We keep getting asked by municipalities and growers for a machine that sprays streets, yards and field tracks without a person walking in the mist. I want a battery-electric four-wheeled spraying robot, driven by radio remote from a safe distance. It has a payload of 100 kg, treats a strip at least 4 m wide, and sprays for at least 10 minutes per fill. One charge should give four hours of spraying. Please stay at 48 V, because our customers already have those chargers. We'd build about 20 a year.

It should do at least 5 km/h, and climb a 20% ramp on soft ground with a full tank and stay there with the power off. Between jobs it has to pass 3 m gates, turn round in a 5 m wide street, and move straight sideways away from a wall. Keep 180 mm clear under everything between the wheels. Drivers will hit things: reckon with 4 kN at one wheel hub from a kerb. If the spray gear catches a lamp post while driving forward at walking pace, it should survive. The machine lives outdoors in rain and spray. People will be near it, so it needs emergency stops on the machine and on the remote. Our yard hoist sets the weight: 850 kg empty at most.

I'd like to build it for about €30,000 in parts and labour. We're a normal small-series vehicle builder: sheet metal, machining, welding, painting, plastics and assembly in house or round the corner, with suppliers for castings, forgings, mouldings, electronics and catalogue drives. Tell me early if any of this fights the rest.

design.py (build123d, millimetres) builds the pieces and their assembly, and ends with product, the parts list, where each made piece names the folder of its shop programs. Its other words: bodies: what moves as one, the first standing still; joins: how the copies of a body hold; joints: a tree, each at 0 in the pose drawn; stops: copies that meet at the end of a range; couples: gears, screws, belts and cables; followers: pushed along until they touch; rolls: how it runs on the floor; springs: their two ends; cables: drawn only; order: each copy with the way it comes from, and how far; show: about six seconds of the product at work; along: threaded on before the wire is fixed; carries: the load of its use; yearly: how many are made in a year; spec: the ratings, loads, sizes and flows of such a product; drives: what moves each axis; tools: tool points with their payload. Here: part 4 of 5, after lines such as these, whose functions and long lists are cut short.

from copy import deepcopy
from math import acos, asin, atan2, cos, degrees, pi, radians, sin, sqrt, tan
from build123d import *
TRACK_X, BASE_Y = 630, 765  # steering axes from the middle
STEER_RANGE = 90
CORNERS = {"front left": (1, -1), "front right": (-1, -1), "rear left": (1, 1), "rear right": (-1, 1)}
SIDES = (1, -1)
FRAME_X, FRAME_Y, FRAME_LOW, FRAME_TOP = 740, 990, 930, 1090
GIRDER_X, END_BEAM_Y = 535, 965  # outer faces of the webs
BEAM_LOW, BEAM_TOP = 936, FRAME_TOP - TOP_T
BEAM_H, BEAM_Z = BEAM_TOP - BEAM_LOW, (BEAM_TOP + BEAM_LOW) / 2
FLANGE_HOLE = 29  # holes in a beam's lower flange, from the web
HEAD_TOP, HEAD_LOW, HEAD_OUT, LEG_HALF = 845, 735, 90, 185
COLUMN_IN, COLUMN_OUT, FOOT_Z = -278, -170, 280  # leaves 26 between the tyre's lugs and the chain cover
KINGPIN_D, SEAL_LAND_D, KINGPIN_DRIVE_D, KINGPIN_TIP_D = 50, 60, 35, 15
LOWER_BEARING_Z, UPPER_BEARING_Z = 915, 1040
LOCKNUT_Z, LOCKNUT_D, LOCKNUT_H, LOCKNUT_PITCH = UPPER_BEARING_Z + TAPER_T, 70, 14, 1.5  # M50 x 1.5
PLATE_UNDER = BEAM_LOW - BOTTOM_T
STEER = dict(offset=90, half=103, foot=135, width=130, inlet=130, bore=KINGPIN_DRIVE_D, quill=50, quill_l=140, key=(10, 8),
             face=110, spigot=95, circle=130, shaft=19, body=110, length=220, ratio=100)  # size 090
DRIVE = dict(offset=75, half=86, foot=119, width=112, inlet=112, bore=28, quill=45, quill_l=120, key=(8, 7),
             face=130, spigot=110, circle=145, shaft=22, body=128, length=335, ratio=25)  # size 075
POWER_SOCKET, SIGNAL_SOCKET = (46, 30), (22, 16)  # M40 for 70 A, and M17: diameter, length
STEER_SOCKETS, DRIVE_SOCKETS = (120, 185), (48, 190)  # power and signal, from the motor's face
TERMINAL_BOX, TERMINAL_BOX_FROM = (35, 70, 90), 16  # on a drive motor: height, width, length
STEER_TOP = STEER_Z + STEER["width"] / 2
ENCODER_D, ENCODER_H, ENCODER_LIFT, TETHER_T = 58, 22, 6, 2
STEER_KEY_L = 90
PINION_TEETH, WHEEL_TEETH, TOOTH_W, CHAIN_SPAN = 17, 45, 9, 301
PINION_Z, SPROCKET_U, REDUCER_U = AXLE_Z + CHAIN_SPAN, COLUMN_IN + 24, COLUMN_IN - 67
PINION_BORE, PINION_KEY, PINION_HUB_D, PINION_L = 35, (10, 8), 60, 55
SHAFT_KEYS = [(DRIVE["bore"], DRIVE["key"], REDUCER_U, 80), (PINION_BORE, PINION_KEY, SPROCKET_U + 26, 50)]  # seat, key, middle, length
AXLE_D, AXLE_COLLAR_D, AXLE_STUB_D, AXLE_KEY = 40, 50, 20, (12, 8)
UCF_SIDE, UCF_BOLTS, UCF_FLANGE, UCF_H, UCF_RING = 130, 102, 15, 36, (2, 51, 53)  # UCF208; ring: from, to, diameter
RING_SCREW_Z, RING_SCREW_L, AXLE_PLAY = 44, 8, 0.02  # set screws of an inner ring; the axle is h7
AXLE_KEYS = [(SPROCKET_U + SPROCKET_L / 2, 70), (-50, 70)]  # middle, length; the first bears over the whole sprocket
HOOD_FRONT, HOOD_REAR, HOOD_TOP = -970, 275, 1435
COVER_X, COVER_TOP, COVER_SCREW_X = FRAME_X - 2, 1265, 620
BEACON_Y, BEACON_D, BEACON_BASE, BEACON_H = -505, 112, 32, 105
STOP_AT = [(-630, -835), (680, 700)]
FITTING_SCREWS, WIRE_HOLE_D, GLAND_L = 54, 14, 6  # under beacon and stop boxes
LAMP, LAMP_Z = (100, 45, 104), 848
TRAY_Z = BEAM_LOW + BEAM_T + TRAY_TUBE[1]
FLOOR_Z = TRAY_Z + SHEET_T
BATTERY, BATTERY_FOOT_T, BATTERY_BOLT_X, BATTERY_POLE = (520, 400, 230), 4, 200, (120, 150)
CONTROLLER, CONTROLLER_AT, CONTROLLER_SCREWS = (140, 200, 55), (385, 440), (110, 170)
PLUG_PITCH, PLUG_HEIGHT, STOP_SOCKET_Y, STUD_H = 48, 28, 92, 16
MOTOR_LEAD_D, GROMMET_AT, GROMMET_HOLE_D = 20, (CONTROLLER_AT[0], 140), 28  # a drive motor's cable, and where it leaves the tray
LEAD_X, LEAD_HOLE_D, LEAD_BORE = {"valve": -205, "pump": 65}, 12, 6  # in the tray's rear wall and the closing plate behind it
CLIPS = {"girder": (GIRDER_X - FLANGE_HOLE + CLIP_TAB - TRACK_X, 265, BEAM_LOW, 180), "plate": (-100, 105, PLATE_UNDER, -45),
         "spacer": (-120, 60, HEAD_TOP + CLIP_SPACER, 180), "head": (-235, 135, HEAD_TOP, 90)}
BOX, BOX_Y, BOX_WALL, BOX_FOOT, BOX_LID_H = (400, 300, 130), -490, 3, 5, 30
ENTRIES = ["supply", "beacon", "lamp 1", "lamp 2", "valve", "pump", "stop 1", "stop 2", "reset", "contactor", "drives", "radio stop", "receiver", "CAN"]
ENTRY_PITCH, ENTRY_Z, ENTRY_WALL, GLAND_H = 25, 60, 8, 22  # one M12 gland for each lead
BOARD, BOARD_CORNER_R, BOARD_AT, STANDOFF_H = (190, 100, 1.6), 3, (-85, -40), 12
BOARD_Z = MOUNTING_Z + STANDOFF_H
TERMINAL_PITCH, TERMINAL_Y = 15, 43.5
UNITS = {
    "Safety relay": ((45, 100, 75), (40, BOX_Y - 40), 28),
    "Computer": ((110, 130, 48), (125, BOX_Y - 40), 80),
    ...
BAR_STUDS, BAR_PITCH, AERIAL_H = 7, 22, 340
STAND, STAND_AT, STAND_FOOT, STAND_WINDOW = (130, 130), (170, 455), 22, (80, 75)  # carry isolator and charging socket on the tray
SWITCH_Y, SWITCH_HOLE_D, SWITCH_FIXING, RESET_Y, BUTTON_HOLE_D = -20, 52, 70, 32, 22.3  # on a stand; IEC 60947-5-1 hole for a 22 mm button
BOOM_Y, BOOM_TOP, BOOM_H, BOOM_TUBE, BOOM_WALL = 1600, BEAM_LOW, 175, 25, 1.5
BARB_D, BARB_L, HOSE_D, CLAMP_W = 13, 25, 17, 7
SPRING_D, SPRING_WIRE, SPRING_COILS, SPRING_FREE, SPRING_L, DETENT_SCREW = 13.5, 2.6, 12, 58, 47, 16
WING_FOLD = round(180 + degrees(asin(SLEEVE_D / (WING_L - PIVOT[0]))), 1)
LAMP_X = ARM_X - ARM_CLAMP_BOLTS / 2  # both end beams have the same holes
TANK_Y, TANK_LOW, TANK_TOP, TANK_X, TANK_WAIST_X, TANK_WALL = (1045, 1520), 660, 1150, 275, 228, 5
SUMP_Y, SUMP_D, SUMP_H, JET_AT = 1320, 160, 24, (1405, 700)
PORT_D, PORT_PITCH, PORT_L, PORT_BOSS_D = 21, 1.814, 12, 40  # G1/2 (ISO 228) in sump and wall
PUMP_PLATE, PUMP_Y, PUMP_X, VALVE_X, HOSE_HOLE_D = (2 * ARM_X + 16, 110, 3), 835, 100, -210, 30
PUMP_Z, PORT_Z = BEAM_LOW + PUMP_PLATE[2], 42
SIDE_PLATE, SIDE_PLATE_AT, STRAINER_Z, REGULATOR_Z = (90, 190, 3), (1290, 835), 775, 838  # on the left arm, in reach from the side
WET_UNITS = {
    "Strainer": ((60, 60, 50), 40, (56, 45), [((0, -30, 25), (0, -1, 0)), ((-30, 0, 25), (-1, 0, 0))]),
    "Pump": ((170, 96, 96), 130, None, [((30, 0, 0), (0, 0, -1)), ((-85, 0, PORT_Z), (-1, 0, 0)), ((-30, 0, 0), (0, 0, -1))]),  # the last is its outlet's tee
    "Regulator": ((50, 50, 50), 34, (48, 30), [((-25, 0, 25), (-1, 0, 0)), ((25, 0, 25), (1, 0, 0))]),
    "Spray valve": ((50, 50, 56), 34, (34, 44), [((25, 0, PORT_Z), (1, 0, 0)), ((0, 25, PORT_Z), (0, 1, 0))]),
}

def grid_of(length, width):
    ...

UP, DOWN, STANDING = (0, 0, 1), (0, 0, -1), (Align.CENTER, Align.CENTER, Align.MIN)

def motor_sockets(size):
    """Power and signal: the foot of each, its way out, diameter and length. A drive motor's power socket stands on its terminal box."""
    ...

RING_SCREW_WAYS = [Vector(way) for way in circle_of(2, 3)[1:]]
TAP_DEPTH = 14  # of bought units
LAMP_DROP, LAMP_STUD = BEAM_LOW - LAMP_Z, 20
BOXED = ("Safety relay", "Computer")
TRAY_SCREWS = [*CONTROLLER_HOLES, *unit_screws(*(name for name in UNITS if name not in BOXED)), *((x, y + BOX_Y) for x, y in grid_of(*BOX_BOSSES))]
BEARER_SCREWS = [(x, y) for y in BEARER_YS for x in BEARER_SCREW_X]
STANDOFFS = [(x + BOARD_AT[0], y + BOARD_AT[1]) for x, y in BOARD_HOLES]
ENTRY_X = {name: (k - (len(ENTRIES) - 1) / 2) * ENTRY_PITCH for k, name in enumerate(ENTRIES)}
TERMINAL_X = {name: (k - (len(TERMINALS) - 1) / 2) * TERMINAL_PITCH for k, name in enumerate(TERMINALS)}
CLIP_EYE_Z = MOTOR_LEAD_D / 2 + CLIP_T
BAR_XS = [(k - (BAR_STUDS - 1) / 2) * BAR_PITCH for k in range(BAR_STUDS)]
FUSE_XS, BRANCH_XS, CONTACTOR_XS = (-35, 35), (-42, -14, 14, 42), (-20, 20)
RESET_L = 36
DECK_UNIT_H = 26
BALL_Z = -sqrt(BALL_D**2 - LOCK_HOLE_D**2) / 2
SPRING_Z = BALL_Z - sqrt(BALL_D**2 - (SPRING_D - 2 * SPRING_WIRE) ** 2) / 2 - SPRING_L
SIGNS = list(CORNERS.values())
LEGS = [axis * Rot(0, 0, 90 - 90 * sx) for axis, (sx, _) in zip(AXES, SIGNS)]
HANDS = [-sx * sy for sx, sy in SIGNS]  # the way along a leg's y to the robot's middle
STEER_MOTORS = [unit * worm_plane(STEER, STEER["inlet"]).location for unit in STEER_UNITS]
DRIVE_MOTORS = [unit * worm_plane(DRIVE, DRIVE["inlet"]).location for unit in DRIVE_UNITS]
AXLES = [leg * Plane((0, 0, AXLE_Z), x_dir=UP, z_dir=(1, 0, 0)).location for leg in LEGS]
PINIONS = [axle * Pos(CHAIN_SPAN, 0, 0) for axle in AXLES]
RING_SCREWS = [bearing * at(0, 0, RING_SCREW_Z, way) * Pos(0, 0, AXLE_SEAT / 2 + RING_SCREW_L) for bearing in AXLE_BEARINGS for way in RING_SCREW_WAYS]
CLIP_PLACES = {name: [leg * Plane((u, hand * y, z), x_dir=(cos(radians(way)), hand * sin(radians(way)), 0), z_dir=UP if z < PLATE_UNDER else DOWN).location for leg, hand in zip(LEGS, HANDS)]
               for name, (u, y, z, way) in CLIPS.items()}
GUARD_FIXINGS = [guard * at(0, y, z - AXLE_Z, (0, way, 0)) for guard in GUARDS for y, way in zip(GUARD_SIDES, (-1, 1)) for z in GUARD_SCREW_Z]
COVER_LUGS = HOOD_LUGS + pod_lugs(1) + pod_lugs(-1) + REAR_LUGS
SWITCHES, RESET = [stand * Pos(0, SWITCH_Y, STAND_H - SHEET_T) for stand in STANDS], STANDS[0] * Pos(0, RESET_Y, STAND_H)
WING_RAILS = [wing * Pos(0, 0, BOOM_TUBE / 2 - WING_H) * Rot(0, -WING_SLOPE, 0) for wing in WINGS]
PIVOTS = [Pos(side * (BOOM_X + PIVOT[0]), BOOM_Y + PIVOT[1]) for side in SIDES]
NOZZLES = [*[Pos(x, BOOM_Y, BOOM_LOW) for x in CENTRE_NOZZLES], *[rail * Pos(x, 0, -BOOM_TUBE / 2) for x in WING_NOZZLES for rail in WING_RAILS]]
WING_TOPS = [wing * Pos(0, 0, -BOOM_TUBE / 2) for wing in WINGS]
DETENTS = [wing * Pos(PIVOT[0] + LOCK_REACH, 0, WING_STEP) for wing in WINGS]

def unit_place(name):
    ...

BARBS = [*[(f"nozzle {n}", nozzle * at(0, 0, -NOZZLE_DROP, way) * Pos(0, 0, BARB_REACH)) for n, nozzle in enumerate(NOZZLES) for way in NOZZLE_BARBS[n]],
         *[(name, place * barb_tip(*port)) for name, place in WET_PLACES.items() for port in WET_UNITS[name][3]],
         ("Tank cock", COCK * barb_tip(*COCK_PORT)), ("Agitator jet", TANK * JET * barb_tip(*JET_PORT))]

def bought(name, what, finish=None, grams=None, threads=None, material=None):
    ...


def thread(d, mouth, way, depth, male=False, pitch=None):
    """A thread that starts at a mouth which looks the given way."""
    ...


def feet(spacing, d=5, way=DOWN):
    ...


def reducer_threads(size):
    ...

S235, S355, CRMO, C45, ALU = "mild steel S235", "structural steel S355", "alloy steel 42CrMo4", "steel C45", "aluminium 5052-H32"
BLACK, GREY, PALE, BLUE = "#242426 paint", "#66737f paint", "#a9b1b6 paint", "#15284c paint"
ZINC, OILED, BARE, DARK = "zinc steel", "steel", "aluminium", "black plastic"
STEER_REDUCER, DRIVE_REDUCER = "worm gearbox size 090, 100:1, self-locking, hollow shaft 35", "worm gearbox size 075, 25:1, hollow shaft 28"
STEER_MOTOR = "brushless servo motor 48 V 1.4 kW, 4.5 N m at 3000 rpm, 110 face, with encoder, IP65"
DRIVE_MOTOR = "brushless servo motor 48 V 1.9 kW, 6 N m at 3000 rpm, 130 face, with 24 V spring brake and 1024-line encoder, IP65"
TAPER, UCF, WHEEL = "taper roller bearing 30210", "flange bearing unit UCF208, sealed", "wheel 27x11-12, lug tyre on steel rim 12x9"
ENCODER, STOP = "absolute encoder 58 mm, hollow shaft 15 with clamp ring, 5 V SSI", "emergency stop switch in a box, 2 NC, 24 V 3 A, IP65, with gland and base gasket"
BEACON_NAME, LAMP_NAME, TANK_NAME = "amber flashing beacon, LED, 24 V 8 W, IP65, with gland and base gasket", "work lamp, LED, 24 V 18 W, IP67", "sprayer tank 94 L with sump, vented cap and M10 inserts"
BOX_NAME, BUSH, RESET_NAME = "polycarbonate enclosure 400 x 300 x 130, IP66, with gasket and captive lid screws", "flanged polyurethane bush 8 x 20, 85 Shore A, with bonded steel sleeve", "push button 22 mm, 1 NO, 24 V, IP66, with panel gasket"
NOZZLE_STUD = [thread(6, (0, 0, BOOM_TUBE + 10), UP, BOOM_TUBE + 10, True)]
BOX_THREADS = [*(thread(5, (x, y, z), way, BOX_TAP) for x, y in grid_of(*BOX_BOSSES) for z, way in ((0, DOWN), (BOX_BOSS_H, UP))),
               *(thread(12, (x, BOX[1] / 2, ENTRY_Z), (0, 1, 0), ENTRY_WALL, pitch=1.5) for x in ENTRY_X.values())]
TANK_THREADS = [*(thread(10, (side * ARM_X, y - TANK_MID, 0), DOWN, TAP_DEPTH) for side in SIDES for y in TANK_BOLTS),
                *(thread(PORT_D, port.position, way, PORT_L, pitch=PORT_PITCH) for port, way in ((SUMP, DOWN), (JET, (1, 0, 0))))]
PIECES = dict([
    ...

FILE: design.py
    bought("Bearing cup", TAPER, OILED, 180), bought("Bearing cone", TAPER, OILED, 360),
    bought("Kingpin seal", "shaft seal 60x90x10", "black rubber", 55, material="rubber NBR"), bought("V-ring", "V-ring seal V-35A", "black rubber", 4, material="rubber NBR"),
    bought("Adapter bush", BUSH, "black rubber", 4, material="rubber PU"), bought("Bush sleeve", BUSH, ZINC, 6, material=S235),
    bought("Adapter washer", "large washer ISO 7093 M8, 8.4 x 24 x 2", ZINC, material=S235),
    bought("Kingpin locknut", "self-locking shaft nut GUK M50x1.5", ZINC, 180, [thread(KINGPIN_D, (0, 0, 0), DOWN, LOCKNUT_H, pitch=LOCKNUT_PITCH)]),
    *[bought(name, f"parallel key DIN 6885 A {w}x{h}x{length}", OILED, material=C45) for name, (w, h), length in (
        ("Kingpin key", STEER["key"], STEER_KEY_L), ("Reducer key", DRIVE["key"], SHAFT_KEYS[0][3]), ("Pinion key", PINION_KEY, SHAFT_KEYS[1][3]),
        ("Sprocket key", AXLE_KEY, AXLE_KEYS[0][1]), ("Hub key", AXLE_KEY, AXLE_KEYS[1][1]))],
    bought("Steering reducer case", STEER_REDUCER, BLACK, 7500, reducer_threads(STEER)), bought("Steering worm", STEER_REDUCER, OILED, 1100), bought("Steering worm wheel", STEER_REDUCER, "bronze", 4400),
    bought("Drive reducer case", DRIVE_REDUCER, BLUE, 5200, reducer_threads(DRIVE)), bought("Drive worm", DRIVE_REDUCER, OILED, 900), bought("Drive worm wheel", DRIVE_REDUCER, "bronze", 2900),
    bought("Steering motor", STEER_MOTOR, BLACK, 4100), bought("Steering rotor", STEER_MOTOR, OILED, 1400),
    bought("Drive motor", DRIVE_MOTOR, BLUE, 6400), bought("Drive rotor", DRIVE_MOTOR, OILED, 2100),
    bought("Kingpin encoder", ENCODER, BARE, 170), bought("Encoder hub", ENCODER, OILED, 40),
    bought("Pinion sprocket", "sprocket 10B-2, 17 teeth, hardened, bore 35 with keyway", OILED, material=C45),
    bought("Wheel sprocket", "webbed sprocket 10B-2, 45 teeth, hardened, bore 40 with keyway", OILED, material="ductile iron"),
    bought("Chain", "roller chain 10B-2, greased, 70 links with connecting link", "blackened steel", 2050),
    bought("Axle bearing", UCF, BLACK, 1400), bought("Axle bearing ring", UCF, OILED, 450, [thread(8, Vector(0, 0, RING_SCREW_Z) + way * (UCF_RING[2] / 2), way, (UCF_RING[2] - AXLE_D) / 2) for way in RING_SCREW_WAYS]),
    bought("Rim", WHEEL, "#2a2224 paint", 5500, material=S235), bought("Tyre", WHEEL, "#48484a rubber", 12500, material="rubber NR"),
    bought("Beacon base", BEACON_NAME, DARK, 250, feet(FITTING_SCREWS)), bought("Beacon lens", BEACON_NAME, "#ff8a00 plastic", 110),
    bought("Stop box", STOP, "#d4d6d8 plastic", 90, feet(FITTING_SCREWS, 4)), bought("Stop box lid", STOP, "#f2d21c plastic", 60), bought("Stop button", STOP, "#c0281e plastic", 50),
    bought("Stop box gland", STOP, DARK, 8),
    bought("Lamp", LAMP_NAME, BLACK, 380, [thread(10, (0, 0, LAMP_STUD), UP, LAMP_STUD, True)]), bought("Lamp lens", LAMP_NAME, "#e6eef0 plastic", 40),
    bought("Grommet", "grommet for a 28 hole and a 20 cable", "black rubber", 5, material="rubber EPDM"), bought("Stand gasket", "self-adhesive EPDM foam gasket, 6 thick", "black rubber", 4, material="foam"),
    bought("Lead grommet", "grommet for a 12 hole", "black rubber", 1, material="rubber EPDM"), bought("Deck seal", "self-adhesive EPDM foam strip 6 x 15", "black rubber", 12, material="foam"),
    bought("Cable clip", "rubber-lined steel P-clip DIN 3016, 20 x 15", ZINC, 16), bought("Clip spacer", "spacer sleeve 6.4 x 16 x 15", ZINC, material=S235),
    bought("Control box", BOX_NAME, "#d4d6d8 plastic", None, BOX_THREADS, "PC"), bought("Control box lid", BOX_NAME, "#d4d6d8 plastic", material="PC"),
    bought("Reset button", RESET_NAME, "#1f5fae plastic", 35, [thread(22, (0, 0, 0), UP, RESET_L, True, 1)]), bought("Reset nut", RESET_NAME, DARK, 3, [thread(22, (0, 0, 0), DOWN, 6, pitch=1)]),
    bought("Battery", "LiFePO4 battery pack 51.2 V 120 Ah, 200 A, IP65, with BMS protection and thermistors", "#30343a paint", 52000),
    bought("Motor controller", "two-channel brushless motor controller 48 V, 2 x 100 A peak, CAN, safe torque off, brake output with its own 24 V input, IP65", BARE, 1700, [thread(5, (x, y, 0), DOWN, TAP_DEPTH) for x, y in grid_of(*CONTROLLER_SCREWS)]),
    *[bought(name, what, finish, grams, feet(UNITS[name][2])) for name, what, finish, grams in (
        ("Main fuse", "fuse 200 A 80 V in a covered holder", DARK, 200), ("Branch fuses", "fuses 50 A and 10 A, 80 V, in a covered two-way holder", DARK, 120),
        ("Contactor", "sealed DC contactor 250 A 80 V with precharge and mirror contact, coil 24 V 0.4 A", DARK, 450),
        ("Plus bar", "covered distribution bar 250 A with four 100 A, a 60 A and a 7.5 A fuse, 7 studs", "#c0281e plastic", 300), ("Minus bar", "covered bus bar 250 A, 7 studs", DARK, 300),
        ("Converter", "DC/DC converter 48 V to 24 V 240 W, fused, IP67", BARE, 550), ("Computer", "fanless computer 24 V 15 W with CAN and RS485", "#30343a paint", 700),
        ("Pump converter", "DC/DC converter 48 V to 24 V 600 W with current limit and enable input, IP67", BARE, 1400),
        ("Brake chopper", "brake chopper 60 V with 1.2 ohm resistor, 3 kW for 5 s, IP65", BARE, 1500),
        ("Safety relay", "two-channel safety relay 24 V, PL e, with monitored manual reset and four force-guided outputs of 6 A", "#f2d21c plastic", 280))],
    bought("Receiver", "radio control receiver 24 V 2 W, RS485, two stop contacts, IP66, with aerial", DARK, 300, feet(UNITS["Receiver"][2])),
    bought("Isolator", "battery isolator switch 300 A 60 V, IP66, with panel gasket", DARK, 300, feet(SWITCH_FIXING, way=UP)),
    bought("Charging socket", "charging socket 50 A 60 V with cap and panel gasket", DARK, 150, feet(SWITCH_FIXING, way=UP)),
    bought("Tank", TANK_NAME, "#2fc4c4 plastic", 7000, TANK_THREADS, "HDPE"),
    bought("Tank cap", TANK_NAME, "#2fc4c4 plastic", 120, material="HDPE"),
    bought("Tank cock", "three-way ball cock G1/2 with 13 barb and drain spout", DARK, 110, [thread(PORT_D, (0, 0, PORT_L), UP, PORT_L, True, PORT_PITCH)], "PP"),
    bought("Agitator jet", "agitator jet G1/2 with check valve and 13 barb", DARK, 50, [thread(PORT_D, (0, 0, -PORT_L), DOWN, PORT_L, True, PORT_PITCH)], "PP"),
    *[bought(name, what, DARK, grams, feet(WET_UNITS[name][1])) for name, what, grams in (
        ("Strainer", "suction strainer, 50 mesh", 200), ("Pump", "diaphragm pump 24 V 110 W, 10 L/min at 3 bar, with a tee on its outlet", 2400),
        ("Regulator", "relief pressure regulator 1 to 4 bar, 20 L/min, with gauge", 300), ("Spray valve", "solenoid valve 24 V 8 W, normally closed", 250))],
    bought("Feed nozzle", "nozzle body with check valve, three 13 barbs, M6 stud", DARK, 60, NOZZLE_STUD, "PA6-GF30"),
    bought("Line nozzle", "nozzle body with check valve, two 13 barbs, M6 stud", DARK, 55, NOZZLE_STUD, "PA6-GF30"),
    bought("End nozzle", "nozzle body with check valve, one 13 barb, M6 stud", DARK, 50, NOZZLE_STUD, "PA6-GF30"),
    *[bought(name, f"flat fan nozzle {tip} in a snap-on cap", "#b3201c plastic", 8, material="acetal (POM)") for name, tip in (("Nozzle cap", "110-03"), ("Middle nozzle cap", "110-02"))],
    bought("Hose clamp", "ear clamp for a 17 hose", "steel", 3, material="stainless steel 304"), bought("Rail plug", "ribbed end plug for tube 25 x 25 x 1.5", DARK, 3, material="LDPE"),
    bought("Detent ball", "hardened stainless ball 14, ISO 3290", "steel", material="stainless steel 420"),
    bought("Pivot bolt", "hexagon bolt ISO 4014 M12x200, grade 8.8", ZINC, 190, [thread(12, (0, 0, -200), DOWN, 36, True)]),
    *[bought(name, what) for what, names in {
        "ISO4762 M8x20": ("Housing screw",), "ISO4762 M8x30": ("Adapter screw",), "ISO4762 M8x25": ("Steering motor screw", "Drive motor screw"), "ISO10642 M10x25": ("Reducer screw",),
        "ISO7380 M10x16": ("Encoder screw",), "ISO4762 M12x25": ("Leg screw",), "ISO4762 M10x20": ("Shelf screw",), "ISO4762 M10x25": ("End screw",),
        "ISO4026 M8x8": ("Ring screw",), "ISO7380 M4x6": ("Chain cover screw", "Liner screw"), "ISO7380 M4x10": ("Guard screw",), "ISO4017 M14x35": ("Bearing bolt",), "ISO7040 M20": ("Hub nut",), "ISO4017 M12x20": ("Wheel bolt",), "TAPPING 3.5x9.5": ("Panel screw",),
        "ISO7380 M6x10": ("Cover screw", "Clip screw"), "ISO7380 M6x25": ("Spacer screw",), "ISO7380 M5x8": ("Deck screw",), "ISO7380 M4x8": ("Stand screw",), "ISO7380 M4x12": ("Stop box screw",),
        "ISO7380 M5x12": ("Beacon screw", "Tray screw", "Mounting screw", "Socket screw", "Pump screw"), "ISO4017 M10x45": ("Battery bolt",),
        "ISO7040 M10": ("Battery nut", "Lamp nut"), "STANDOFF M3x12": ("Standoff",), "CLINCH M4": ("Stand nut", "Guard nut"), "ISO7045 M3x6": ("Board screw",),
        "ISO2338 10x20": ("Leg dowel",), "ISO4017 M10x60": ("Jack screw",), "ISO4035 M10": ("Jack nut",), "ISO4017 M10x20": ("Ear bolt",), "ISO7089 M10": ("Ear washer",),
        "TAPPING 4.8x13": ("Bearer screw",), "GLAND M12": ("Box gland",), "ISO4026 M16x16": ("Detent screw",),
        "ISO4017 M10x90": ("Cradle bolt",), "NYLON M12": ("Thrust washer",), "ISO7040 M12": ("Pivot nut",),
        "ISO7040 M6": ("Nozzle nut",), "ISO4017 M10x70": ("Tank bolt",)}.items() for name in names],
])


def one(name, k=0):
    return f"{name}-{k + 1}"


def set_of(name, count, k=0):
    """The k-th set of so many copies."""
    return [one(name, k * count + i) for i in range(count)]


def point(place, *local):
    return tuple((place * Pos(*local)).position)


def heading(place, *local):
    return tuple(Vector(point(place, *local)) - place.position)


def cable(d, *through, finish="black rubber"):
    return {"d": d, "finish": finish, "through": [[body, [round(v, 1) for v in spot], [round(v, 3) for v in Vector(way).normalized()]] for body, spot, way in through]}


def laid(d, *corners):
    """The points of a cable that is laid in the frame from corner to corner, in bends of four diameters."""
    spots = [Vector(c) for c in corners]
    runs = [b - a for a, b in zip(spots, spots[1:])]
    through = [("frame", spots[0], runs[0])]
    for k, (before, after) in enumerate(zip(runs, runs[1:])):
        room = min(before.length * (0.48 if k else 0.95), after.length * (0.48 if k < len(runs) - 2 else 0.95))
        back = min(4 * d * tan(radians(before.get_angle(after)) / 2), room)
        through += [("frame", spots[k + 1] - before.normalized() * back, before), ("frame", spots[k + 1] + after.normalized() * back, after)]
    return through + [("frame", spots[-1], runs[-1])]


def wire(d, *corners, finish="black rubber"):
    return cable(d, *laid(d, *corners), finish=finish)


def stud(name, x, way):
    """Where a lug leaves a unit's stud, level, the given way."""
    (_, _, height), (ux, uy), _ = UNITS[name]
    r = 8 if name in ("Main fuse", "Contactor") else 6
    return (ux + x + r * way[0], uy + r * way[1], FLOOR_Z + height + STUD_H - 7)


WING_NAMES = ("left wing", "right wing")
RED, HOSE = "#b3201c rubber", "#1f5fae rubber"
FORE, AFT, LEFT, RIGHT = (0, -1, 0), (0, 1, 0), (1, 0, 0), (-1, 0, 0)
LANE_X, RISER_Y, ROOF_Z = 280, 650, STEER_TOP + ENCODER_LIFT + ENCODER_H / 2  # beside the battery; up into the covers; over the steering reducers
PLUG_Z, STUD_Z, UNDER_SWITCH = FLOOR_Z + PLUG_HEIGHT, FLOOR_Z + CONTROLLER[2] + 5, SWITCHES[0].position.Z - DECK_UNIT_H
STUD_X, LOW_Z, HIGH_Z = CONTROLLER_AT[0] - CONTROLLER[0] / 2 + 7, FLOOR_Z + 31, FLOOR_Z + 80
PLUS_Y, MINUS_Y = CONTROLLER_AT[1] + 30, CONTROLLER_AT[1] - 30


def face(name, way, along=0, up=0):
    """A point on a unit's wall that looks the given way, measured from that wall's middle."""
    (length, width, height), _, _ = UNITS[name]
    return point(unit_place(name), way[0] * length / 2 if way[0] else along, way[1] * width / 2 if way[1] else along, height / 2 + up)


def power_cables():
    pole_y, pole_z, drop_y = BATTERY_POLE[1] + 14, FLOOR_Z + BATTERY[2] + 9, BATTERY[1] / 2 + 48
    fuse_in, fuse_out, live = stud("Main fuse", FUSE_XS[0], FORE), stud("Main fuse", FUSE_XS[1], AFT), stud("Contactor", CONTACTOR_XS[1], LEFT)
    switched, bar_in, minus_in = stud("Contactor", CONTACTOR_XS[0], AFT), stud("Plus bar", 0, FORE), stud("Minus bar", 0, FORE)
    (ix, iy, _), (cx, cy, _), charge_plus, charge_minus = *(switch.position for switch in SWITCHES), stud("Branch fuses", BRANCH_XS[2], AFT), stud("Minus bar", BAR_XS[2], AFT)
    tapped, branch_in = stud("Contactor", CONTACTOR_XS[1], FORE), stud("Branch fuses", BRANCH_XS[1], AFT)
    cables = [
        wire(11, (BATTERY_POLE[0], pole_y, pole_z), (BATTERY_POLE[0], drop_y, pole_z), (fuse_in[0], drop_y, fuse_in[2]), fuse_in, finish=RED),
        wire(11, (-BATTERY_POLE[0], pole_y, pole_z), (-BATTERY_POLE[0], drop_y, pole_z), (minus_in[0], drop_y, minus_in[2]), minus_in),
        wire(11, fuse_out, (fuse_out[0], iy - 15, fuse_out[2]), (fuse_out[0], iy - 15, UNDER_SWITCH), finish=RED),
        wire(11, (ix - 15, iy + 15, UNDER_SWITCH), (ix - 15, iy + 15, fuse_out[2]), (live[0] + 40, live[1], live[2]), live, finish=RED),
        cable(11, ("frame", switched, AFT), ("frame", Vector(switched) + (0, 20, 0), AFT), ("frame", bar_in, (0, 1, -0.3)), finish=RED),
        cable(7, ("frame", stud("Main fuse", FUSE_XS[0], RIGHT), RIGHT), ("frame", stud("Branch fuses", BRANCH_XS[3], LEFT), RIGHT), finish=RED),
        cable(7, ("frame", tapped, FORE), ("frame", branch_in, FORE), finish=RED),
        wire(7, charge_plus, (charge_plus[0], 368, charge_plus[2] + 12), (cx + 15, 368, charge_plus[2] + 12), (cx + 15, cy, HIGH_Z - 25), (cx + 15, cy, UNDER_SWITCH), finish=RED),
        wire(7, charge_minus, (charge_minus[0], 380, LOW_Z), (cx - 15, cy, LOW_Z), (cx - 15, cy, UNDER_SWITCH)),
    ]
    for name, sx, minus, z in (("Pump converter", 1, BAR_XS[4], LOW_Z + 20), ("Brake chopper", -1, BAR_XS[3], LOW_Z + 28)):
        start, end = stud("Minus bar", minus, AFT), face(name, FORE, -sx * 35, 18)
        cables += [cable(6, ("frame", stud("Plus bar", sx * BAR_PITCH, AFT), AFT), ("frame", face(name, FORE, -sx * 65), AFT), finish=RED),
                   wire(6, start, (start[0], 355, LOW_Z), (-60, 385, z), (-60, 565, z), (end[0], 566, end[2]), end)]
    for sx in SIDES:
        rear, front = stud("Plus bar", sx * BAR_XS[-1], (sx, 0)), stud("Plus bar", sx * BAR_XS[-2], AFT)
        cables += [wire(8, rear, (sx * 262, rear[1], LOW_Z), (sx * 285, PLUS_Y, STUD_Z), (sx * STUD_X, PLUS_Y, STUD_Z), finish=RED),
                   wire(8, front, (front[0], 574, LOW_Z), (sx * LANE_X, 574, LOW_Z), (sx * LANE_X, -PLUS_Y + 160, LOW_Z), (sx * LANE_X, -PLUS_Y, STUD_Z), (sx * STUD_X, -PLUS_Y, STUD_Z), finish=RED)]
        rear, front = stud("Minus bar", sx * BAR_XS[-1], AFT), stud("Minus bar", sx * BAR_XS[-2], FORE)
        cables += [wire(8, rear, (rear[0], 378, LOW_Z), (sx * 245, 378, STUD_Z), (sx * 275, MINUS_Y, STUD_Z), (sx * STUD_X, MINUS_Y, STUD_Z)),
                   wire(8, front, (front[0], 285, LOW_Z), (sx * LANE_X, 285, LOW_Z + 14), (sx * LANE_X, -MINUS_Y, STUD_Z), (sx * STUD_X, -MINUS_Y, STUD_Z))]
    return cables

def corner_cables(k, corner):
    """Power and feedback of the steering motor, the kingpin's encoder, and the drive motor's one cable."""
    (sx, sy), leg, hand = SIGNS[k], f"{corner} leg", HANDS[k]
    plugs, half = [sx * (CONTROLLER_AT[0] + n * PLUG_PITCH) for n in (0, -1, 1)], CONTROLLER[1] / 2
    cables = []
    for d, plug, (foot, _, _, reach) in zip((15, 7), plugs, motor_sockets(STEER)):
        x, y, z = point(STEER_MOTORS[k] * Pos(reach, 0, 0), *foot)
        cables.append(wire(d, (plug, sy * (CONTROLLER_AT[1] + half + reach), PLUG_Z), (plug, sy * RISER_Y, PLUG_Z), (x, sy * RISER_Y, z), (x, y, z)))
    riser = sy * (RISER_Y - 15)
    cables.append(wire(5, (plugs[2], sy * (CONTROLLER_AT[1] + half + SIGNAL_SOCKET[1]), PLUG_Z), (plugs[2], riser, PLUG_Z), (plugs[2], riser, ROOF_Z),
                       (plugs[2], sy * BASE_Y, ROOF_Z), point(LEGS[k], -ENCODER_D / 2 - 8, 0, ROOF_Z)))

    def level(body, u, y, z, way):
        return body, point(LEGS[k], u, hand * y, z), heading(LEGS[k], cos(radians(way)), hand * sin(radians(way)), 0)

    def clip(body, name, way):
        return level(body, *CLIPS[name][:2], point(CLIP_PLACES[name][k], 0, 0, CLIP_EYE_Z)[2], way)

    # Between the clip under the bottom plate and the one on the spacer, 800 of cable lie free in a level loop over the leg's head, 150 above the tyre.
    # These two clips are 70 apart with the wheel straight, and 170 and 235 at the locks: the loop only rolls, with a radius of 75 or more, within 360 of the axis.
    # Its points are drawn as it lies with the wheel straight; nothing holds them.
    x, y, bend, motor, (power, signal) = plugs[0], sy * GROMMET_AT[1], 3 * MOTOR_LEAD_D, DRIVE_MOTORS[k], motor_sockets(DRIVE)
    over_edge, head_y, head_z = COLUMN_IN + 8, CLIPS["head"][1], HEAD_TOP + CLIP_EYE_Z
    cables.append(cable(MOTOR_LEAD_D, ("frame", (x, sy * (CONTROLLER_AT[1] - half - POWER_SOCKET[1]), PLUG_Z), (0, -sy, 0)), ("frame", (x, y + sy * bend, FLOOR_Z + bend + 3), (0, -sy, 0)),
                        ("frame", (x, y, FLOOR_Z + 3), DOWN), ("frame", (x, y, TRAY_Z - 10), DOWN), ("frame", (x + sx * 25, y + sy * 130, BEAM_LOW - 110), (sx * 0.4, sy, 0)),
                        clip("frame", "girder", -90), level("frame", -78, 165, PLATE_UNDER - CLIP_EYE_Z, -90), clip("frame", "plate", -135),
                        level(leg, -260, -10, 900, -140), level(leg, -315, -130, 892, -90), level(leg, -230, -215, 885, 0), level(leg, -120, -75, 875, 85),
                        clip(leg, "spacer", 90), level(leg, -195, head_y, head_z + 3, 180), clip(leg, "head", 180),
                        level(leg, over_edge, head_y, head_z, 180), (leg, point(LEGS[k], over_edge - bend, hand * head_y, head_z - bend), DOWN), (leg, point(motor * Pos(power[3], 0, 0), *power[0]), DOWN)))
    # Brake and encoder go on from the terminal box, round the motor's end, to the socket under it
    r, length, aside = DRIVE["body"] / 2, DRIVE["length"], hand * 52
    cables.append(cable(7, *((leg, point(motor, *spot), heading(motor, *way)) for spot, way in (
        ((r + 10, hand * 20, TERMINAL_BOX_FROM + TERMINAL_BOX[2]), UP), ((r - 14, aside, length / 2), UP), ((r - 14, aside, length - 20), UP), ((-10, aside, length + 35), RIGHT),
        ((-r - 105, 0, length - 80), DOWN), ((-r - signal[3], 0, DRIVE_SOCKETS[1]), LEFT)))))
    return cables


def control_cables():
    entry_y, entry_z, pad_y, pad_z = BOX_Y + BOX[1] / 2, FLOOR_Z + ENTRY_Z, BOX_Y + BOARD_AT[1] + TERMINAL_Y, BOARD_Z + BOARD[2] + 3
    # Where each lead begins inside the box: on the board, the safety relay or the computer
    pads = {name: (BOARD_AT[0] + x, pad_y, pad_z) for name, x in TERMINAL_X.items()}
    starts = {**pads, **{name: face("Safety relay", AFT, 7 * n - 17, 20) for n, name in enumerate(ENTRIES[6:12])}, "receiver": face("Computer", AFT, 15), "CAN": face("Computer", AFT, 35)}

    def out(name, y):
        """Through the lead's own gland, as far as y."""
        (x0, y0, z0), x = starts[name], ENTRY_X[name]
        return (x0, y0, z0), (x0, y0 + 35, z0), (x, entry_y - 40, entry_z), (x, y, entry_z)

    def up(name, y, z):
        return *out(name, y), (ENTRY_X[name], y, z)

    def lane(name, y, x, until):
        return *out(name, y), (x, y, HIGH_Z + 8), (x, until, HIGH_Z + 8)

    def beside(name, y, end):
        return *out(name, y), (end[0], y, entry_z), (end[0], end[1] + 60, end[2]), end

    def links(d, z, *runs):
        return [wire(d, (*run[0], can_z), *((*spot, z) for spot in run), (*run[-1], can_z)) for run in runs]

    feed, back, coil, enable = stud("Branch fuses", BRANCH_XS[0], FORE), stud("Minus bar", BAR_XS[4], FORE), face("Contactor", LEFT), face("Pump converter", LEFT)
    can_x, can_z, lamp_y = CONTROLLER_AT[0] + CONTROLLER[0] / 2 - 15, FLOOR_Z + CONTROLLER[2] + STUD_H / 2, FLANGE_HOLE - END_BEAM_Y + LAMP[1] / 2
    safe_x, near, far, can_high, stop_z, box_top = CONTROLLER_AT[0], CONTROLLER_AT[1] - STOP_SOCKET_Y, CONTROLLER_AT[1] + STOP_SOCKET_Y, can_z + 26, STEER_TOP + 6, FLOOR_Z + BOX[2]
    reset = point(RESET, 0, 0, -RESET_L)
    cables = [wire(4, start, (start[0], 262, start[2]), (-LANE_X + 8, 262, HIGH_Z), (-LANE_X + 8, -400, HIGH_Z), (end[0], end[1] + 40, end[2]), end, finish=finish)
              for start, end, finish in ((feed, face("Converter", AFT, -20), RED), (back, face("Converter", AFT, -5), "black rubber"))]
    for n, (name, end) in enumerate((*((name, face("Safety relay", AFT, 10 * n - 10, -20)) for n, name in enumerate(("rail", "safe", "watchdog"))),
                                     ("computer", face("Computer", AFT, -20)), ("RS485", face("Computer", AFT, -40)))):
        (x, y, z), turn_y = pads[name], pad_y + 42 + 6 * n
        cables.append(wire(4, (x, y, z), (x, turn_y, z), (end[0], turn_y, end[2]), end))
    return cables + [
        wire(5, *beside("supply", -295, face("Converter", AFT, 20))),
        wire(5, *beside("receiver", -295, face("Receiver", AFT, -25))), wire(5, *beside("radio stop", -285, face("Receiver", AFT, -10))),
        wire(5, *out("CAN", -300), (LANE_X + 10, -300, can_high + 10), (can_x, -PLUS_Y, can_high + 10), (can_x, -PLUS_Y, can_z)),
        *links(5, can_high, [(can_x, -MINUS_Y), (can_x, MINUS_Y)], [(can_x, PLUS_Y), (can_x, far + 20), (-can_x, far + 20), (-can_x, PLUS_Y)], [(-can_x, MINUS_Y), (-can_x, -MINUS_Y)]),
        # The stop lead: both safe-torque-off channels and the brakes' supply, through all four controllers
        wire(6, *out("drives", -275), (LANE_X, -275, can_high + 20), (safe_x, -far, can_high + 20), (safe_x, -far, can_z)),
        *links(6, can_high + 8, [(safe_x, -near), (safe_x, near)], [(safe_x, far), (-safe_x, far)], [(-safe_x, near), (-safe_x, -near)]),
        wire(5, *up("stop 1", -295, stop_z), (-420, STOP_AT[0][1], stop_z), (*STOP_AT[0], stop_z), (*STOP_AT[0], COVER_TOP - GLAND_L)),
        wire(5, *lane("stop 2", -245, LANE_X + 16, RISER_Y + 30), (LANE_X + 16, RISER_Y + 30, stop_z), (*STOP_AT[1], stop_z), (*STOP_AT[1], COVER_TOP - GLAND_L)),
        wire(5, *lane("reset", -255, LANE_X + 4, STAND_AT[1]), (LANE_X - 20, reset[1] - 10, LOW_Z + 20), (reset[0], reset[1], LOW_Z + 20), reset),
        wire(5, *lane("contactor", -265, LANE_X - 8, 365), (180, 372, LOW_Z - 10), (160, coil[1], coil[2]), coil),
        # The beacon's lead hangs in a loop that lets the hood be lifted and unplugged
        wire(5, *up("beacon", -295, HOOD_TOP - 90), (-220, -400, HOOD_TOP - 90), (-220, -400, box_top + 40), (-150, BEACON_Y, box_top + 40), (-150, BEACON_Y, HOOD_TOP - 60), (0, BEACON_Y, HOOD_TOP - 60), (0, BEACON_Y, HOOD_TOP - GLAND_L)),
        *[wire(5, *up(name, -295, FRAME_TOP + 30), (sx * LAMP_X, lamp_y + 50, FRAME_TOP + 30), (sx * LAMP_X, lamp_y + 50, LAMP_Z), (sx * LAMP_X, lamp_y, LAMP_Z)) for name, sx in (("lamp 1", -1), ("lamp 2", 1))],
        wire(5, *lane("valve", -270, -LANE_X - 10, RISER_Y - 40), (LEAD_X["valve"], RISER_Y + 10, BEAM_Z), (LEAD_X["valve"], PUMP_Y - 16, BEAM_Z)),
        wire(5, *lane("pump", -235, LANE_X + 10, RISER_Y - 50), (enable[0] + 50, *enable[1:]), enable),
        wire(6, (LEAD_X["pump"], face("Pump converter", AFT)[1], BEAM_Z), (LEAD_X["pump"], PUMP_Y - WET_UNITS["Pump"][0][1] / 2, BEAM_Z)),
    ]


def on_barb(body, barb, way):
    """A hose where it is pushed over a barb: it leaves the barb (way 1) or comes onto it (-1)."""
    return [(body, point(barb, 0, 0, z), heading(barb, 0, 0, way)) for z in (-BARB_L, 0)[::way]]


def hoses():
    barbs = {owner: [barb for name, barb in BARBS if name == owner] for owner, _ in BARBS}
    strainer, pump, regulator, valve = (barbs[name] for name in WET_UNITS)
    side, feed, beside = -TANK_X - 14, barbs["nozzle 2"], TANK_WAIST_X + 30

    def hose(start, end, *between):
        return cable(HOSE_D, *on_barb("frame", start, 1), *(("frame", spot, way) for spot, way in between), *on_barb("frame", end, -1), finish=HOSE)

    lines = [hose(barbs["Tank cock"][0], strainer[0], ((TANK_WAIST_X - 20, SUMP_Y, TANK_LOW - 45), LEFT)),
             hose(strainer[1], pump[0], ((beside, TANK_Y[0] + 15, STRAINER_Z + 10), (-0.5, -1, 0.1)), ((PUMP_X + 60, PUMP_Y + 90, STRAINER_Z + 30), (-0.5, -1, 0.2))),
             hose(pump[1], valve[0]),
             hose(pump[2], regulator[0], ((PUMP_X + 20, PUMP_Y + 70, REGULATOR_Z), (0.7, 1, 0)), ((beside, TANK_Y[0] + 15, REGULATOR_Z), (0.5, 1, 0))),
             hose(regulator[1], barbs["Agitator jet"][0]),
             hose(valve[1], feed[2], ((VALVE_X, END_BEAM_Y - 8, PUMP_Z + PORT_Z + 4), AFT), ((-262, 1022, 1045), (-0.7, 0.1, 1)), ((side - 4, 1060, 1125), (0, 1, 1)), ((side, 1210, TANK_TOP + 18), AFT),
                  ((side, 1400, 1000), (0, 0.4, -1)), ((side + 20, 1480, 800), (0.5, 0.25, -1)), ((-80, 1495, feed[2].position.Z), LEFT))]
    for k, wing in enumerate(WING_NAMES):
        middle, inner, end = (barbs[f"nozzle {n + k}"] for n in (0, 3, 5))
        for (here, a), (there, b), sag in ((("frame", feed[k]), ("frame", middle[1 - k]), 25), (("frame", middle[k]), (wing, inner[1]), 65), ((wing, inner[0]), (wing, end[0]), 20)):
            low = (here, (a.position + b.position) / 2 - Vector(0, 0, sag), b.position - a.position)
            lines.append(cable(HOSE_D, *on_barb(here, a, 1), low, *on_barb(there, b, -1), finish=HOSE))
    return lines


LEG_SETS = {"Kingpin": 1, "Leg dowel": 1, "Kingpin locknut": 1, "V-ring": 1, "Kingpin key": 1, "Bearing cone": 2, "Steering worm wheel": 1, "Encoder hub": 1, "Leg wall": 1, "Leg head": 1,
            "Leg nose": 1, "Leg rib": 2, "Stop block": 2, "Jack lug": 1, "Jack screw": 1, "Jack nut": 1, "Reducer shelf": 1, "Shelf ear": 2, "Ear nut": 4, "Ear washer": 4, "Ear bolt": 4,
            "Bearing nut": 8, "Leg screw": 6, "Drive reducer case": 1, "Shelf screw": 4, "Drive motor": 1, "Drive motor screw": 4, "Axle bearing": 2, "Bearing bolt": 8,
            "Chain": 1, "Chain cover": 1, "Chain cover screw": 4, "Guard strip": 1, "Guard side": 2, "Guard nut": 4, "Guard screw": 4, "Clip spacer": 1, "Spacer screw": 1}
WHEEL_SETS = {"Axle": 1, "Axle bearing ring": 2, "Ring screw": 4, "Sprocket key": 1, "Hub key": 1, "Wheel sprocket": 1, "Axle spacer": 1, "Wheel hub": 1, "Hub washer": 1, "Hub nut": 1, "Rim": 1, "Tyre": 1, "Wheel bolt": 5}
PINION_SETS = {"Drive worm wheel": 1, "Pinion shaft": 1, "Reducer key": 1, "Pinion key": 1, "Pinion sprocket": 1, "End washer": 2, "End screw": 2}
WING_PARTS = ("Wing top rail", "Wing bottom rail", "Wing root post", "Wing middle post", "Wing tip post", "Hinge sleeve", "Detent barrel", "Detent spring", "Detent screw")
CHANNELS = ["Leg channel A-1", "Leg channel B-1", "Leg channel B-2", "Leg channel A-2"]
NOZZLE_BODIES = ["Line nozzle-1", "Line nozzle-2", "Feed nozzle-1", "Line nozzle-3", "Line nozzle-4", "End nozzle-1", "End nozzle-2"]
NOZZLE_CAPS = [*set_of("Nozzle cap", 2), "Middle nozzle cap-1", *set_of("Nozzle cap", 6)[2:]]
CHAIN_RATIO = WHEEL_TEETH / PINION_TEETH
bodies, joints, couples, drives, joins, stops, springs, followers = {"frame": ["Side girder-1"]}, [], [], [], [], [], [], []


def members(sets, k):
    return [copy for name, count in sets.items() for copy in set_of(name, count, k)]


def hinge(name, on, place, way, **more):
    joints.append({"name": name, "type": "hinge", "on": on, "moves": more.pop("moves", name), "at": [round(v, 2) for v in place.position], "axis": [round(v, 3) for v in way], **more})


def join(kind, a, *others):
    joins.extend([a, b, kind] for b in others)


def clamps(*owners):
    return [one("Hose clamp", k) for k, (owner, _) in enumerate(BARBS) if owner in owners]


# Steel is MIG-welded and aluminium TIG-welded before coating: fillets, but for the butt seam at a leg's nose; skirts are welded from inside, and weld nuts are tacked.
# Machine screws without a locknut go in with medium threadlocker, which has no join of its own here
for k, (corner, (sx, sy)) in enumerate(CORNERS.items()):
    leg, girder, end = f"{corner} leg", one("Side girder", sx < 0), sy > 0
    bodies[leg] = [CHANNELS[k], *members(LEG_SETS, k), one("Cable clip", 8 + k), one("Cable clip", 12 + k), one("Clip screw", 8 + k)]
    bodies[f"{corner} wheel"] = members(WHEEL_SETS, k)
    bodies[f"{corner} pinion"] = members(PINION_SETS, k)
    bodies[f"{corner} drive rotor"] = [one("Drive worm", k), one("Drive rotor", k)]
    bodies[f"{corner} steering rotor"] = [one("Steering worm", k), one("Steering rotor", k)]
    hinge(f"{corner} steering", "frame", LEGS[k] * Pos(0, 0, LOWER_BEARING_Z), UP, moves=leg, range=[-STEER_RANGE, STEER_RANGE])
    hinge(f"{corner} wheel", leg, AXLES[k] * Pos(0, 0, COLUMN_OUT), LEFT)
    hinge(f"{corner} pinion", leg, PINIONS[k] * Pos(0, 0, REDUCER_U), LEFT)
    hinge(f"{corner} drive rotor", leg, DRIVE_MOTORS[k], heading(DRIVE_MOTORS[k], 0, 0, 1))
    hinge(f"{corner} steering rotor", "frame", STEER_MOTORS[k], heading(STEER_MOTORS[k], 0, 0, 1))
    couples += [{"follows": f"{corner} steering rotor", "drive": f"{corner} steering", "ratio": sx * sy * STEER["ratio"], "between": [one("Steering worm", k), one("Steering worm wheel", k)], "unit": True},
                {"follows": f"{corner} pinion", "drive": f"{corner} wheel", "between": [one("Pinion sprocket", k), one("Wheel sprocket", k)], "belt": one("Chain", k)},
                {"follows": f"{corner} drive rotor", "drive": f"{corner} pinion", "ratio": -sy * DRIVE["ratio"], "between": [one("Drive worm", k), one("Drive worm wheel", k)], "unit": True}]
    # Steering: 4.5 N m x 100 x 0.59, and the worm holds it. Wheel: 6 N m x 25 x 0.8 x 45 / 17 x 0.97. Both motors turn at 3000 rpm.
    drives += [{"joint": f"{corner} steering", "by": [one("Steering motor", k), one("Steering rotor", k)], "rated": 265, "peak": 400, "speed": 18000 / STEER["ratio"]},
               {"joint": f"{corner} wheel", "by": [one("Drive motor", k), one("Drive rotor", k)], "rated": 310, "peak": 560, "speed": round(18000 / DRIVE["ratio"] / CHAIN_RATIO), "brake": True}]
    join("weld", girder, one("End beam", end), one("Cross beam", end), one("Tray tube", not end), one("Top plate", k), one("Bottom plate", k), *set_of("Tray bearer", 2, not end))
    join("weld", one("Top plate", k), one("End beam", end), one("Cross beam", end), one("Side skirt", k), one("End skirt", k), one("Diagonal skirt", k), *set_of("Adapter nut", 4, k))
    join("weld", one("Bottom plate", k), one("Side skirt", k), one("Stop post", k))
    join("press", one("Bearing housing", k), *set_of("Bearing cup", 2, k), one("Kingpin seal", k))
    join("press", one("Kingpin", k), one("Bearing cone", 2 * k), one("Leg dowel", k), one("V-ring", k))
    join("press", one("Steering adapter", k), *set_of("Adapter bush", 4, k))
    join("clamp", one("Kingpin", k), one("Encoder hub", k))
    join("weld", CHANNELS[k], one("Leg wall", k), one("Leg head", k), one("Leg nose", k), one("Jack lug", k), *set_of("Bearing nut", 4, 2 * k), *set_of("Ear nut", 4, k))
    join("weld", one("Reducer shelf", k), *set_of("Shelf ear", 2, k))
    join("weld", one("Leg wall", k), one("Leg head", k), *set_of("Leg rib", 2, k), *set_of("Bearing nut", 4, 2 * k + 1))
    join("weld", one("Leg head", k), one("Leg nose", k), *set_of("Leg rib", 2, k), *set_of("Stop block", 2, k))
    join("weld", one("Guard strip", k), *set_of("Guard side", 2, k))
    join("press", one("Guard strip", k), *set_of("Guard nut", 4, k))
    join("snap", "Tray-1", one("Grommet", k))
# Each cover lug is tacked with its cover screwed to it over a shim, so that the holes meet
for k, lug in enumerate(COVER_LUGS):
    x, y, z = lug.position
    join("weld", one("Cover lug", k), one("Side girder", x < 0) if z < FRAME_TOP - 1 else one("Top plate", (x < 0) + 2 * (y > 0)))
for k, (wing, sx) in enumerate(zip(WING_NAMES, SIDES)):
    ball, detent = f"{wing} ball", [one("Detent ball", k), one("Lock lug", k)]
    bodies[wing] = [*(one(name, k) for name in WING_PARTS), *set_of("Rail plug", 2, k),
                    *(copy for n in (3 + k, 5 + k) for copy in (NOZZLE_BODIES[n], one("Nozzle sleeve", n), NOZZLE_CAPS[n], one("Nozzle nut", n), *clamps(f"nozzle {n}")))]
    bodies[ball] = detent[:1]
    # A wing is folded by hand, or pushed back by an obstacle, against its detent. The pivot nut is only run up to the lug, and its insert locks it.
    hinge(wing, "frame", PIVOTS[k] * Pos(0, 0, BOOM_TOP), (0, 0, sx), range=[0, WING_FOLD], holds_by=detent)
    joints.append({"name": ball, "type": "slide", "on": wing, "moves": ball, "at": list(point(DETENTS[k], 0, 0, BALL_Z)), "axis": list(DOWN), "range": [0, 3]})
    followers.append({"joint": ball, "between": detent, "toward": -1})
    springs.append({"copy": one("Detent spring", k), "from": [wing, list(point(DETENTS[k], 0, 0, SPRING_Z))], "to": [ball, list(point(DETENTS[k], 0, 0, SPRING_Z + SPRING_L))]})
    stops += [{"joint": wing, "at": 0, "between": [one("Wing root post", k), one("Boom post", 3 * k + 2)]}, {"joint": wing, "at": WING_FOLD, "between": [one("Wing top rail", k), "Boom top rail-1"]}]
    for n, rail in enumerate(WING_PARTS[:2]):
        join("weld", one(rail, k), *(one(post, k) for post in WING_PARTS[2:5]))
        join("press", one(rail, k), one("Rail plug", 2 * k + n))
    join("weld", one("Wing bottom rail", k), one("Nozzle sleeve", 3 + k), one("Nozzle sleeve", 5 + k))
    join("weld", one("Hinge sleeve", k), one("Wing root post", k))
    join("weld", one("Detent barrel", k), one("Wing top rail", k))
    join("weld", one("Cradle arm", k), "Pump plate-1", "Boom top rail-1", one("Boom post", 3 * k))
    for rail, lug in (("Boom top rail-1", "Lock lug"), ("Boom bottom rail-1", "Hinge lug")):
        join("weld", rail, *set_of("Boom post", 3, k), one(lug, k))
    join("weld", one("Cradle arm", k), *set_of("Arm sleeve", 2, k))
    join("weld", one("Closing plate", k), one("Cross beam", k), *set_of("Side girder", 2))
    join("weld", one("Beam rib", k), "End beam-2", one("Bolt pad", 2 * k + 1))
    join("weld", one("Tray tube", k), one("Tray sleeve", k), one("Tray sleeve", k + 2))
    join("weld", one("Side girder", k), one("Tie lug", k))
for body, cap in zip(NOZZLE_BODIES, NOZZLE_CAPS):
    join("snap", body, cap)
join("weld", "Cradle arm-1", "Side plate-1")
join("weld", "Boom bottom rail-1", *set_of("Nozzle sleeve", 3))
join("weld", "Cross beam-2", "Bolt pad-1", "Bolt pad-3")
join("weld", "End beam-2", "Bolt pad-2", "Bolt pad-4")
join("snap", "Tray-1", *set_of("Lead grommet", 2))
join("snap", "Closing plate-2", *set_of("Lead grommet", 2, 1))
join("glue", "Rear deck-1", *set_of("Deck seal", 2))
for k, wall in enumerate(("Hood skin-1", "Hood skin-1", "Hood cheek-1", "Hood cheek-2")):
    join("glue", wall, one("White panel", k))  # a bed of sealant that keeps rain out; the screws hold the panel
join("weld", "Hood skin-1", *set_of("Hood cheek", 2))
join("weld", "Rear cover-1", *set_of("Rear cover end", 2))
join("weld", "Left pod wall-1", "Left pod lid-1")
join("weld", "Right pod wall-1", "Right pod lid-1")
join("press", "Mounting plate-1", *set_of("Standoff", len(STANDOFFS)))
STAND_COPIES = ["Isolator stand-1", "Socket stand-1"]
for k, stand in enumerate(STAND_COPIES):
    join("press", stand, *set_of("Stand nut", 4, k))
    join("glue", stand, one("Stand gasket", k))


# ---- Order of assembly
def put(names, way=None, travel=0, then=()):
    """A step: what is put, the way that it comes from and how far; then: further moves on the way out."""
    step = {"put": [names] if isinstance(names, str) else list(names)}
    if then:
        return {**step, "path": [list(Vector(way) * travel), *map(list, then)]}
    return {**step, "from": [round(v, 4) for v in way], "travel": travel} if way else step


def group(name, steps, way=None, travel=0):
    return [{"group": name, "steps": steps}, put("@" + name, way, travel)]


def frame_steps():
    """Each corner's plates are welded with a dummy housing screwed between them."""
    steps = [put("Side girder-1"), put(set_of("End beam", 2) + set_of("Cross beam", 2) + set_of("Tray tube", 2), RIGHT, 100),
             put(set_of("Bolt pad", 4), FORE, 60, [(0, 0, 200)]), put(set_of("Beam rib", 2), FORE, 60, [(0, 0, 200)]), put(set_of("Closing plate", 2), RIGHT, 100), put(set_of("Tray bearer", 4), RIGHT, 100),
             put("Side girder-2", RIGHT, 100), put(set_of("Tray sleeve", 4), DOWN, 50), put(set_of("Tie lug", 2), DOWN, 50)]
    for k, (corner, (sx, sy)) in enumerate(CORNERS.items()):
        steps += group(f"{corner} top", [put(one("Top plate", k)), put(set_of("Adapter nut", 4, k), DOWN, 30)], UP, 50)
        steps += [put(one("Bottom plate", k), DOWN, 150), put(one("Stop post", k), DOWN, 150), put(one("Diagonal skirt", k), UP, 200), put(one("Side skirt", k), (sx, 0, 0), 50), put(one("End skirt", k), (0, sy, 0), 50)]
    return steps + [put(set_of("Cover lug", len(COVER_LUGS)), UP, 60)]


def steering_steps(k, corner):
    """Kingpin and housing are built and set on the bench, and go into the frame as one.

    Seal and lower cone go on the kingpin first, the cone pressed by its inner ring; a slotted ring backs the seal as the housing comes over it.
    The bearings are packed with grease for life, and a tube socket sets the locknut.
    """
    out, inward = heading(LEGS[k], 1, 0, 0), heading(LEGS[k], -1, 0, 0)
    housing = [put(one("Bearing housing", k)), put(one("Bearing cup", 2 * k), DOWN, 60), put(one("Bearing cup", 2 * k + 1), UP, 80)]
    pivot = [put(one("Kingpin", k)), put(one("Leg dowel", k), DOWN, 30), put(one("Kingpin seal", k), UP, 380), put(one("Bearing cone", 2 * k), UP, 380),
             *group(f"{corner} housing", housing, UP, 380), put(one("Bearing cone", 2 * k + 1), UP, 250), put(one("Kingpin locknut", k), UP, 250)]
    unit = [put([one(name, k) for name in ("Steering reducer case", "Steering worm", "Steering worm wheel")]), put(one("Steering adapter", k), DOWN, 40), put(set_of("Reducer screw", 4, k), DOWN, 50),
            put(set_of("Adapter bush", 4, k) + set_of("Bush sleeve", 4, k), DOWN, 30), put([one("Steering motor", k), one("Steering rotor", k)], inward, 100), put(set_of("Steering motor screw", 4, k), inward, 260)]
    return [*group(f"{corner} kingpin", pivot, DOWN, 480), put(set_of("Housing screw", 8, k), DOWN, 120), put(set_of("Housing screw", 8, 4 + k), UP, 200),
            put(one("V-ring", k), UP, 200), put(one("Kingpin key", k), out, 150), *group(f"{corner} steering unit", unit, UP, 220),
            put(set_of("Adapter washer", 4, k), UP, 200), put(set_of("Adapter screw", 4, k), UP, 200), put([one("Kingpin encoder", k), one("Encoder hub", k)], UP, 60), put(one("Encoder screw", k), UP, 60),
            put([one("Cable clip", n + k) for n in (0, 4)], DOWN, 120), put([one("Clip screw", n + k) for n in (0, 4)], DOWN, 120)]


def leg_steps(k, corner):
    out, inward, middle = heading(LEGS[k], 1, 0, 0), heading(LEGS[k], -1, 0, 0), heading(LEGS[k], 0, HANDS[k], 0)
    shaft = [put(one("Pinion shaft", k)), put([one("Reducer key", k), one("Pinion key", k)], UP, 40), put(one("Pinion sprocket", k), out, 80), put(one("End washer", 2 * k + 1), out, 30), put(one("End screw", 2 * k + 1), out, 50)]
    unit = [put([one(name, k) for name in ("Drive reducer case", "Drive worm", "Drive worm wheel")]), *group(f"{corner} pinion shaft", shaft, out, 160), put(one("End washer", 2 * k), inward, 30),
            put(one("End screw", 2 * k), inward, 50), put([one("Drive motor", k), one("Drive rotor", k)], middle, 100), put(set_of("Drive motor screw", 4, k), middle, 380),
            *group(f"{corner} shelf", [put(one("Reducer shelf", k)), put(set_of("Shelf ear", 2, k), out, 30)], DOWN, 40), put(set_of("Shelf screw", 4, k), DOWN, 130)]
    axle = [put(one("Axle", k)), put(one("Sprocket key", k), UP, 40), put(one("Wheel sprocket", k), out, 300), put(one("Axle spacer", k), out, 280)]
    leg = [put(CHANNELS[k]), put(set_of("Bearing nut", 4, 2 * k) + set_of("Ear nut", 4, k), out, 400),
           *group(f"{corner} wall", [put(one("Leg wall", k)), put(set_of("Bearing nut", 4, 2 * k + 1), inward, 30)], out, 300),
           put(one("Leg head", k), UP, 40), put(set_of("Leg rib", 2, k), out, 300), put(one("Leg nose", k), out, 40), put(set_of("Stop block", 2, k), UP, 30),
           put(one("Jack lug", k), inward, 40), put(one("Jack screw", k), DOWN, 280), put(one("Jack nut", k), UP, 60, [Vector(inward) * 60]),
           *group(f"{corner} drive unit", unit, inward, 260), put(set_of("Ear washer", 4, k), inward, 200), put(set_of("Ear bolt", 4, k), inward, 200), *group(f"{corner} axle", axle, DOWN, 250),
           {"put": [one("Chain", k)], "in_place": "opened"}, put(one("Chain cover", k), out, 300), put(set_of("Chain cover screw", 4, k), out, 300)]
    for n, way in ((2 * k, inward), (2 * k + 1, out)):
        leg += [put([one("Axle bearing", n), one("Axle bearing ring", n)], way, 300), put(set_of("Bearing bolt", 4, n), way, 320)]
        leg += [put(one("Ring screw", s), heading(RING_SCREWS[s], 0, 0, 1), 250) for s in (2 * n, 2 * n + 1)]
    guard = [put(one("Guard strip", k)), put(set_of("Guard side", 2, k), UP, 300), *(put(set_of("Guard nut", 2, n), heading(GUARD_FIXINGS[2 * n], 0, 0, -1), 30, [(0, 0, 250)]) for n in (2 * k, 2 * k + 1))]
    leg += [*group(f"{corner} guard", guard, DOWN, 280), *(put(set_of("Guard screw", 2, n), heading(GUARD_FIXINGS[2 * n], 0, 0, 1), 200) for n in (2 * k, 2 * k + 1))]
    leg += [put(one("Hub key", k), UP, 60, [Vector(out) * 250]), put(one("Wheel hub", k), out, 250), put(one("Hub washer", k), out, 150), put(one("Hub nut", k), out, 150)]
    leg += [put(one("Clip spacer", k), UP, 40), put([one("Cable clip", n + k) for n in (8, 12)], UP, 50), put([one("Spacer screw", k), one("Clip screw", 8 + k)], UP, 60)]
    return [*group(f"{corner} leg", leg, DOWN, 90), put(set_of("Leg screw", 6, k), DOWN, 160, [Vector(out) * 300]),
            put([one("Rim", k), one("Tyre", k)], out, 340), put(set_of("Wheel bolt", 5, k), out, 220)]


def nozzle_steps(numbers):
    down = Vector(heading(NOZZLES[numbers[0]], 0, 0, -1))
    return [put([one("Nozzle sleeve", n) for n in numbers], down, 40), put([NOZZLE_BODIES[n] for n in numbers], down, 60), put([NOZZLE_CAPS[n] for n in numbers], down, 40),
            put([one("Nozzle nut", n) for n in numbers], -down, 20, [(0, 80, 0)])]


def sprayer_steps():
    boom = [put("Boom top rail-1"), put(set_of("Boom post", 6), DOWN, 40), put("Boom bottom rail-1", DOWN, 40), put(set_of("Lock lug", 2), UP, 30), put(set_of("Hinge lug", 2), DOWN, 30),
            put(set_of("Cradle arm", 2), FORE, 40), put(set_of("Arm sleeve", 4), UP, 80), put("Pump plate-1", UP, 30), put("Side plate-1", LEFT, 30), *nozzle_steps([0, 1, 2]),
            put(["Pump-1", "Spray valve-1"], UP, 60), put(set_of("Pump screw", 4), DOWN, 80), put(["Strainer-1", "Regulator-1"], LEFT, 60), put(set_of("Pump screw", 4, 1), RIGHT, 80)]
    steps = [*group("cradle", boom, DOWN, 260), put(set_of("Arm clamp", 4), DOWN, 160), put(set_of("Cradle bolt", 8), DOWN, 160), put(["Tank-1", "Tank cap-1"], UP, 650),
             put(set_of("Tank bolt", 4), DOWN, 320), put("Tank cock-1", DOWN, 60), put("Agitator jet-1", LEFT, 160)]
    for k, (wing, sx) in enumerate(zip(WING_NAMES, SIDES)):
        frame = [put(one("Wing top rail", k)), put([one(name, k) for name in WING_PARTS[2:5]], DOWN, 40), put(one("Wing bottom rail", k), DOWN, 40), put(one("Hinge sleeve", k), AFT, 30), put(one("Detent barrel", k), UP, 90), *nozzle_steps([3 + k, 5 + k]),
                 *(put(one("Rail plug", 2 * k + n), heading(rail[k], 1, 0, 0), 30) for n, rail in enumerate((WING_TOPS, WING_RAILS)))]
        steps += [*group(wing, frame, (sx, 0, 0), 100), put(set_of("Thrust washer", 2, k), AFT, 60), put(one("Pivot bolt", k), UP, 350), put(one("Pivot nut", k), DOWN, 150)]
        steps += [put(one(name, k), DOWN, travel, [(0, 120, 0)]) for name, travel in (("Detent ball", 90), ("Detent spring", 70), ("Detent screw", 30))]
    # Each clamp is threaded onto its hose and pinched over the barb. It has no join, since the hose that it squeezes is no piece
    return steps + [{"put": set_of("Hose clamp", len(BARBS)), "in_place": "threaded"}]


def electric_steps():
    plate = [put("Mounting plate-1"), put(set_of("Standoff", len(STANDOFFS)), DOWN, 30), put([one(name) for name in BOXED], UP, 30), put(set_of("Mounting screw", 4), DOWN, 30),
             put("IO board-1", UP, 90), put(set_of("Board screw", len(STANDOFFS)), UP, 90)]
    box = [put("Control box-1"), put(set_of("Box gland", len(ENTRIES)), AFT, 30), *group("mounting plate", plate, UP, 110), put(set_of("Mounting screw", 4, 1), UP, 110), put("Control box lid-1", UP, 40)]
    screws = set_of("Tray screw", len(TRAY_SCREWS))
    tray = [put("Tray-1"), put(set_of("Grommet", 4), UP, 130), put(set_of("Lead grommet", 2), FORE, 30, [(0, 0, 130)]),
            put([*set_of("Motor controller", 4), *(one(name) for name in UNITS if name not in BOXED)], UP, 130), put(screws[:-4], DOWN, 40)]
    for k, (stand, unit) in enumerate(zip(STAND_COPIES, ("Isolator-1", "Charging socket-1"))):
        steps = [put(stand), put(set_of("Stand nut", 4, k), UP, 130), put(unit, DOWN, 160), put(set_of("Socket screw", 2, k), UP, 50), put(one("Stand gasket", k), UP, 50)]
        tray += [*group(f"{unit[:-2].lower()} stand", steps + ([] if k else [put("Reset button-1", UP, 80), put("Reset nut-1", DOWN, 130)]), UP, 160), put(set_of("Stand screw", 4, k), DOWN, 40)]
    return [put(set_of("Lead grommet", 2, 1), FORE, 30, [(0, 0, 130)]),
            *group("tray", tray, UP, 330), put(set_of("Bearer screw", len(BEARER_SCREWS)), UP, 380), *group("control box", box, UP, 380), put(screws[-4:], DOWN, 160),
            put("Battery-1", UP, 380), put(set_of("Battery bolt", 4), UP, 380), put(set_of("Battery nut", 4), DOWN, 80),
            put("Beam liner-1", AFT, 80, [(0, 0, -260)]), put(set_of("Liner screw", 2), AFT, 80, [(0, 0, -200)]),
            put(set_of("Lamp", 2) + set_of("Lamp lens", 2), DOWN, 60), put(set_of("Lamp nut", 2), UP, 25, [(0, 50, 0), (0, 0, 320)])]
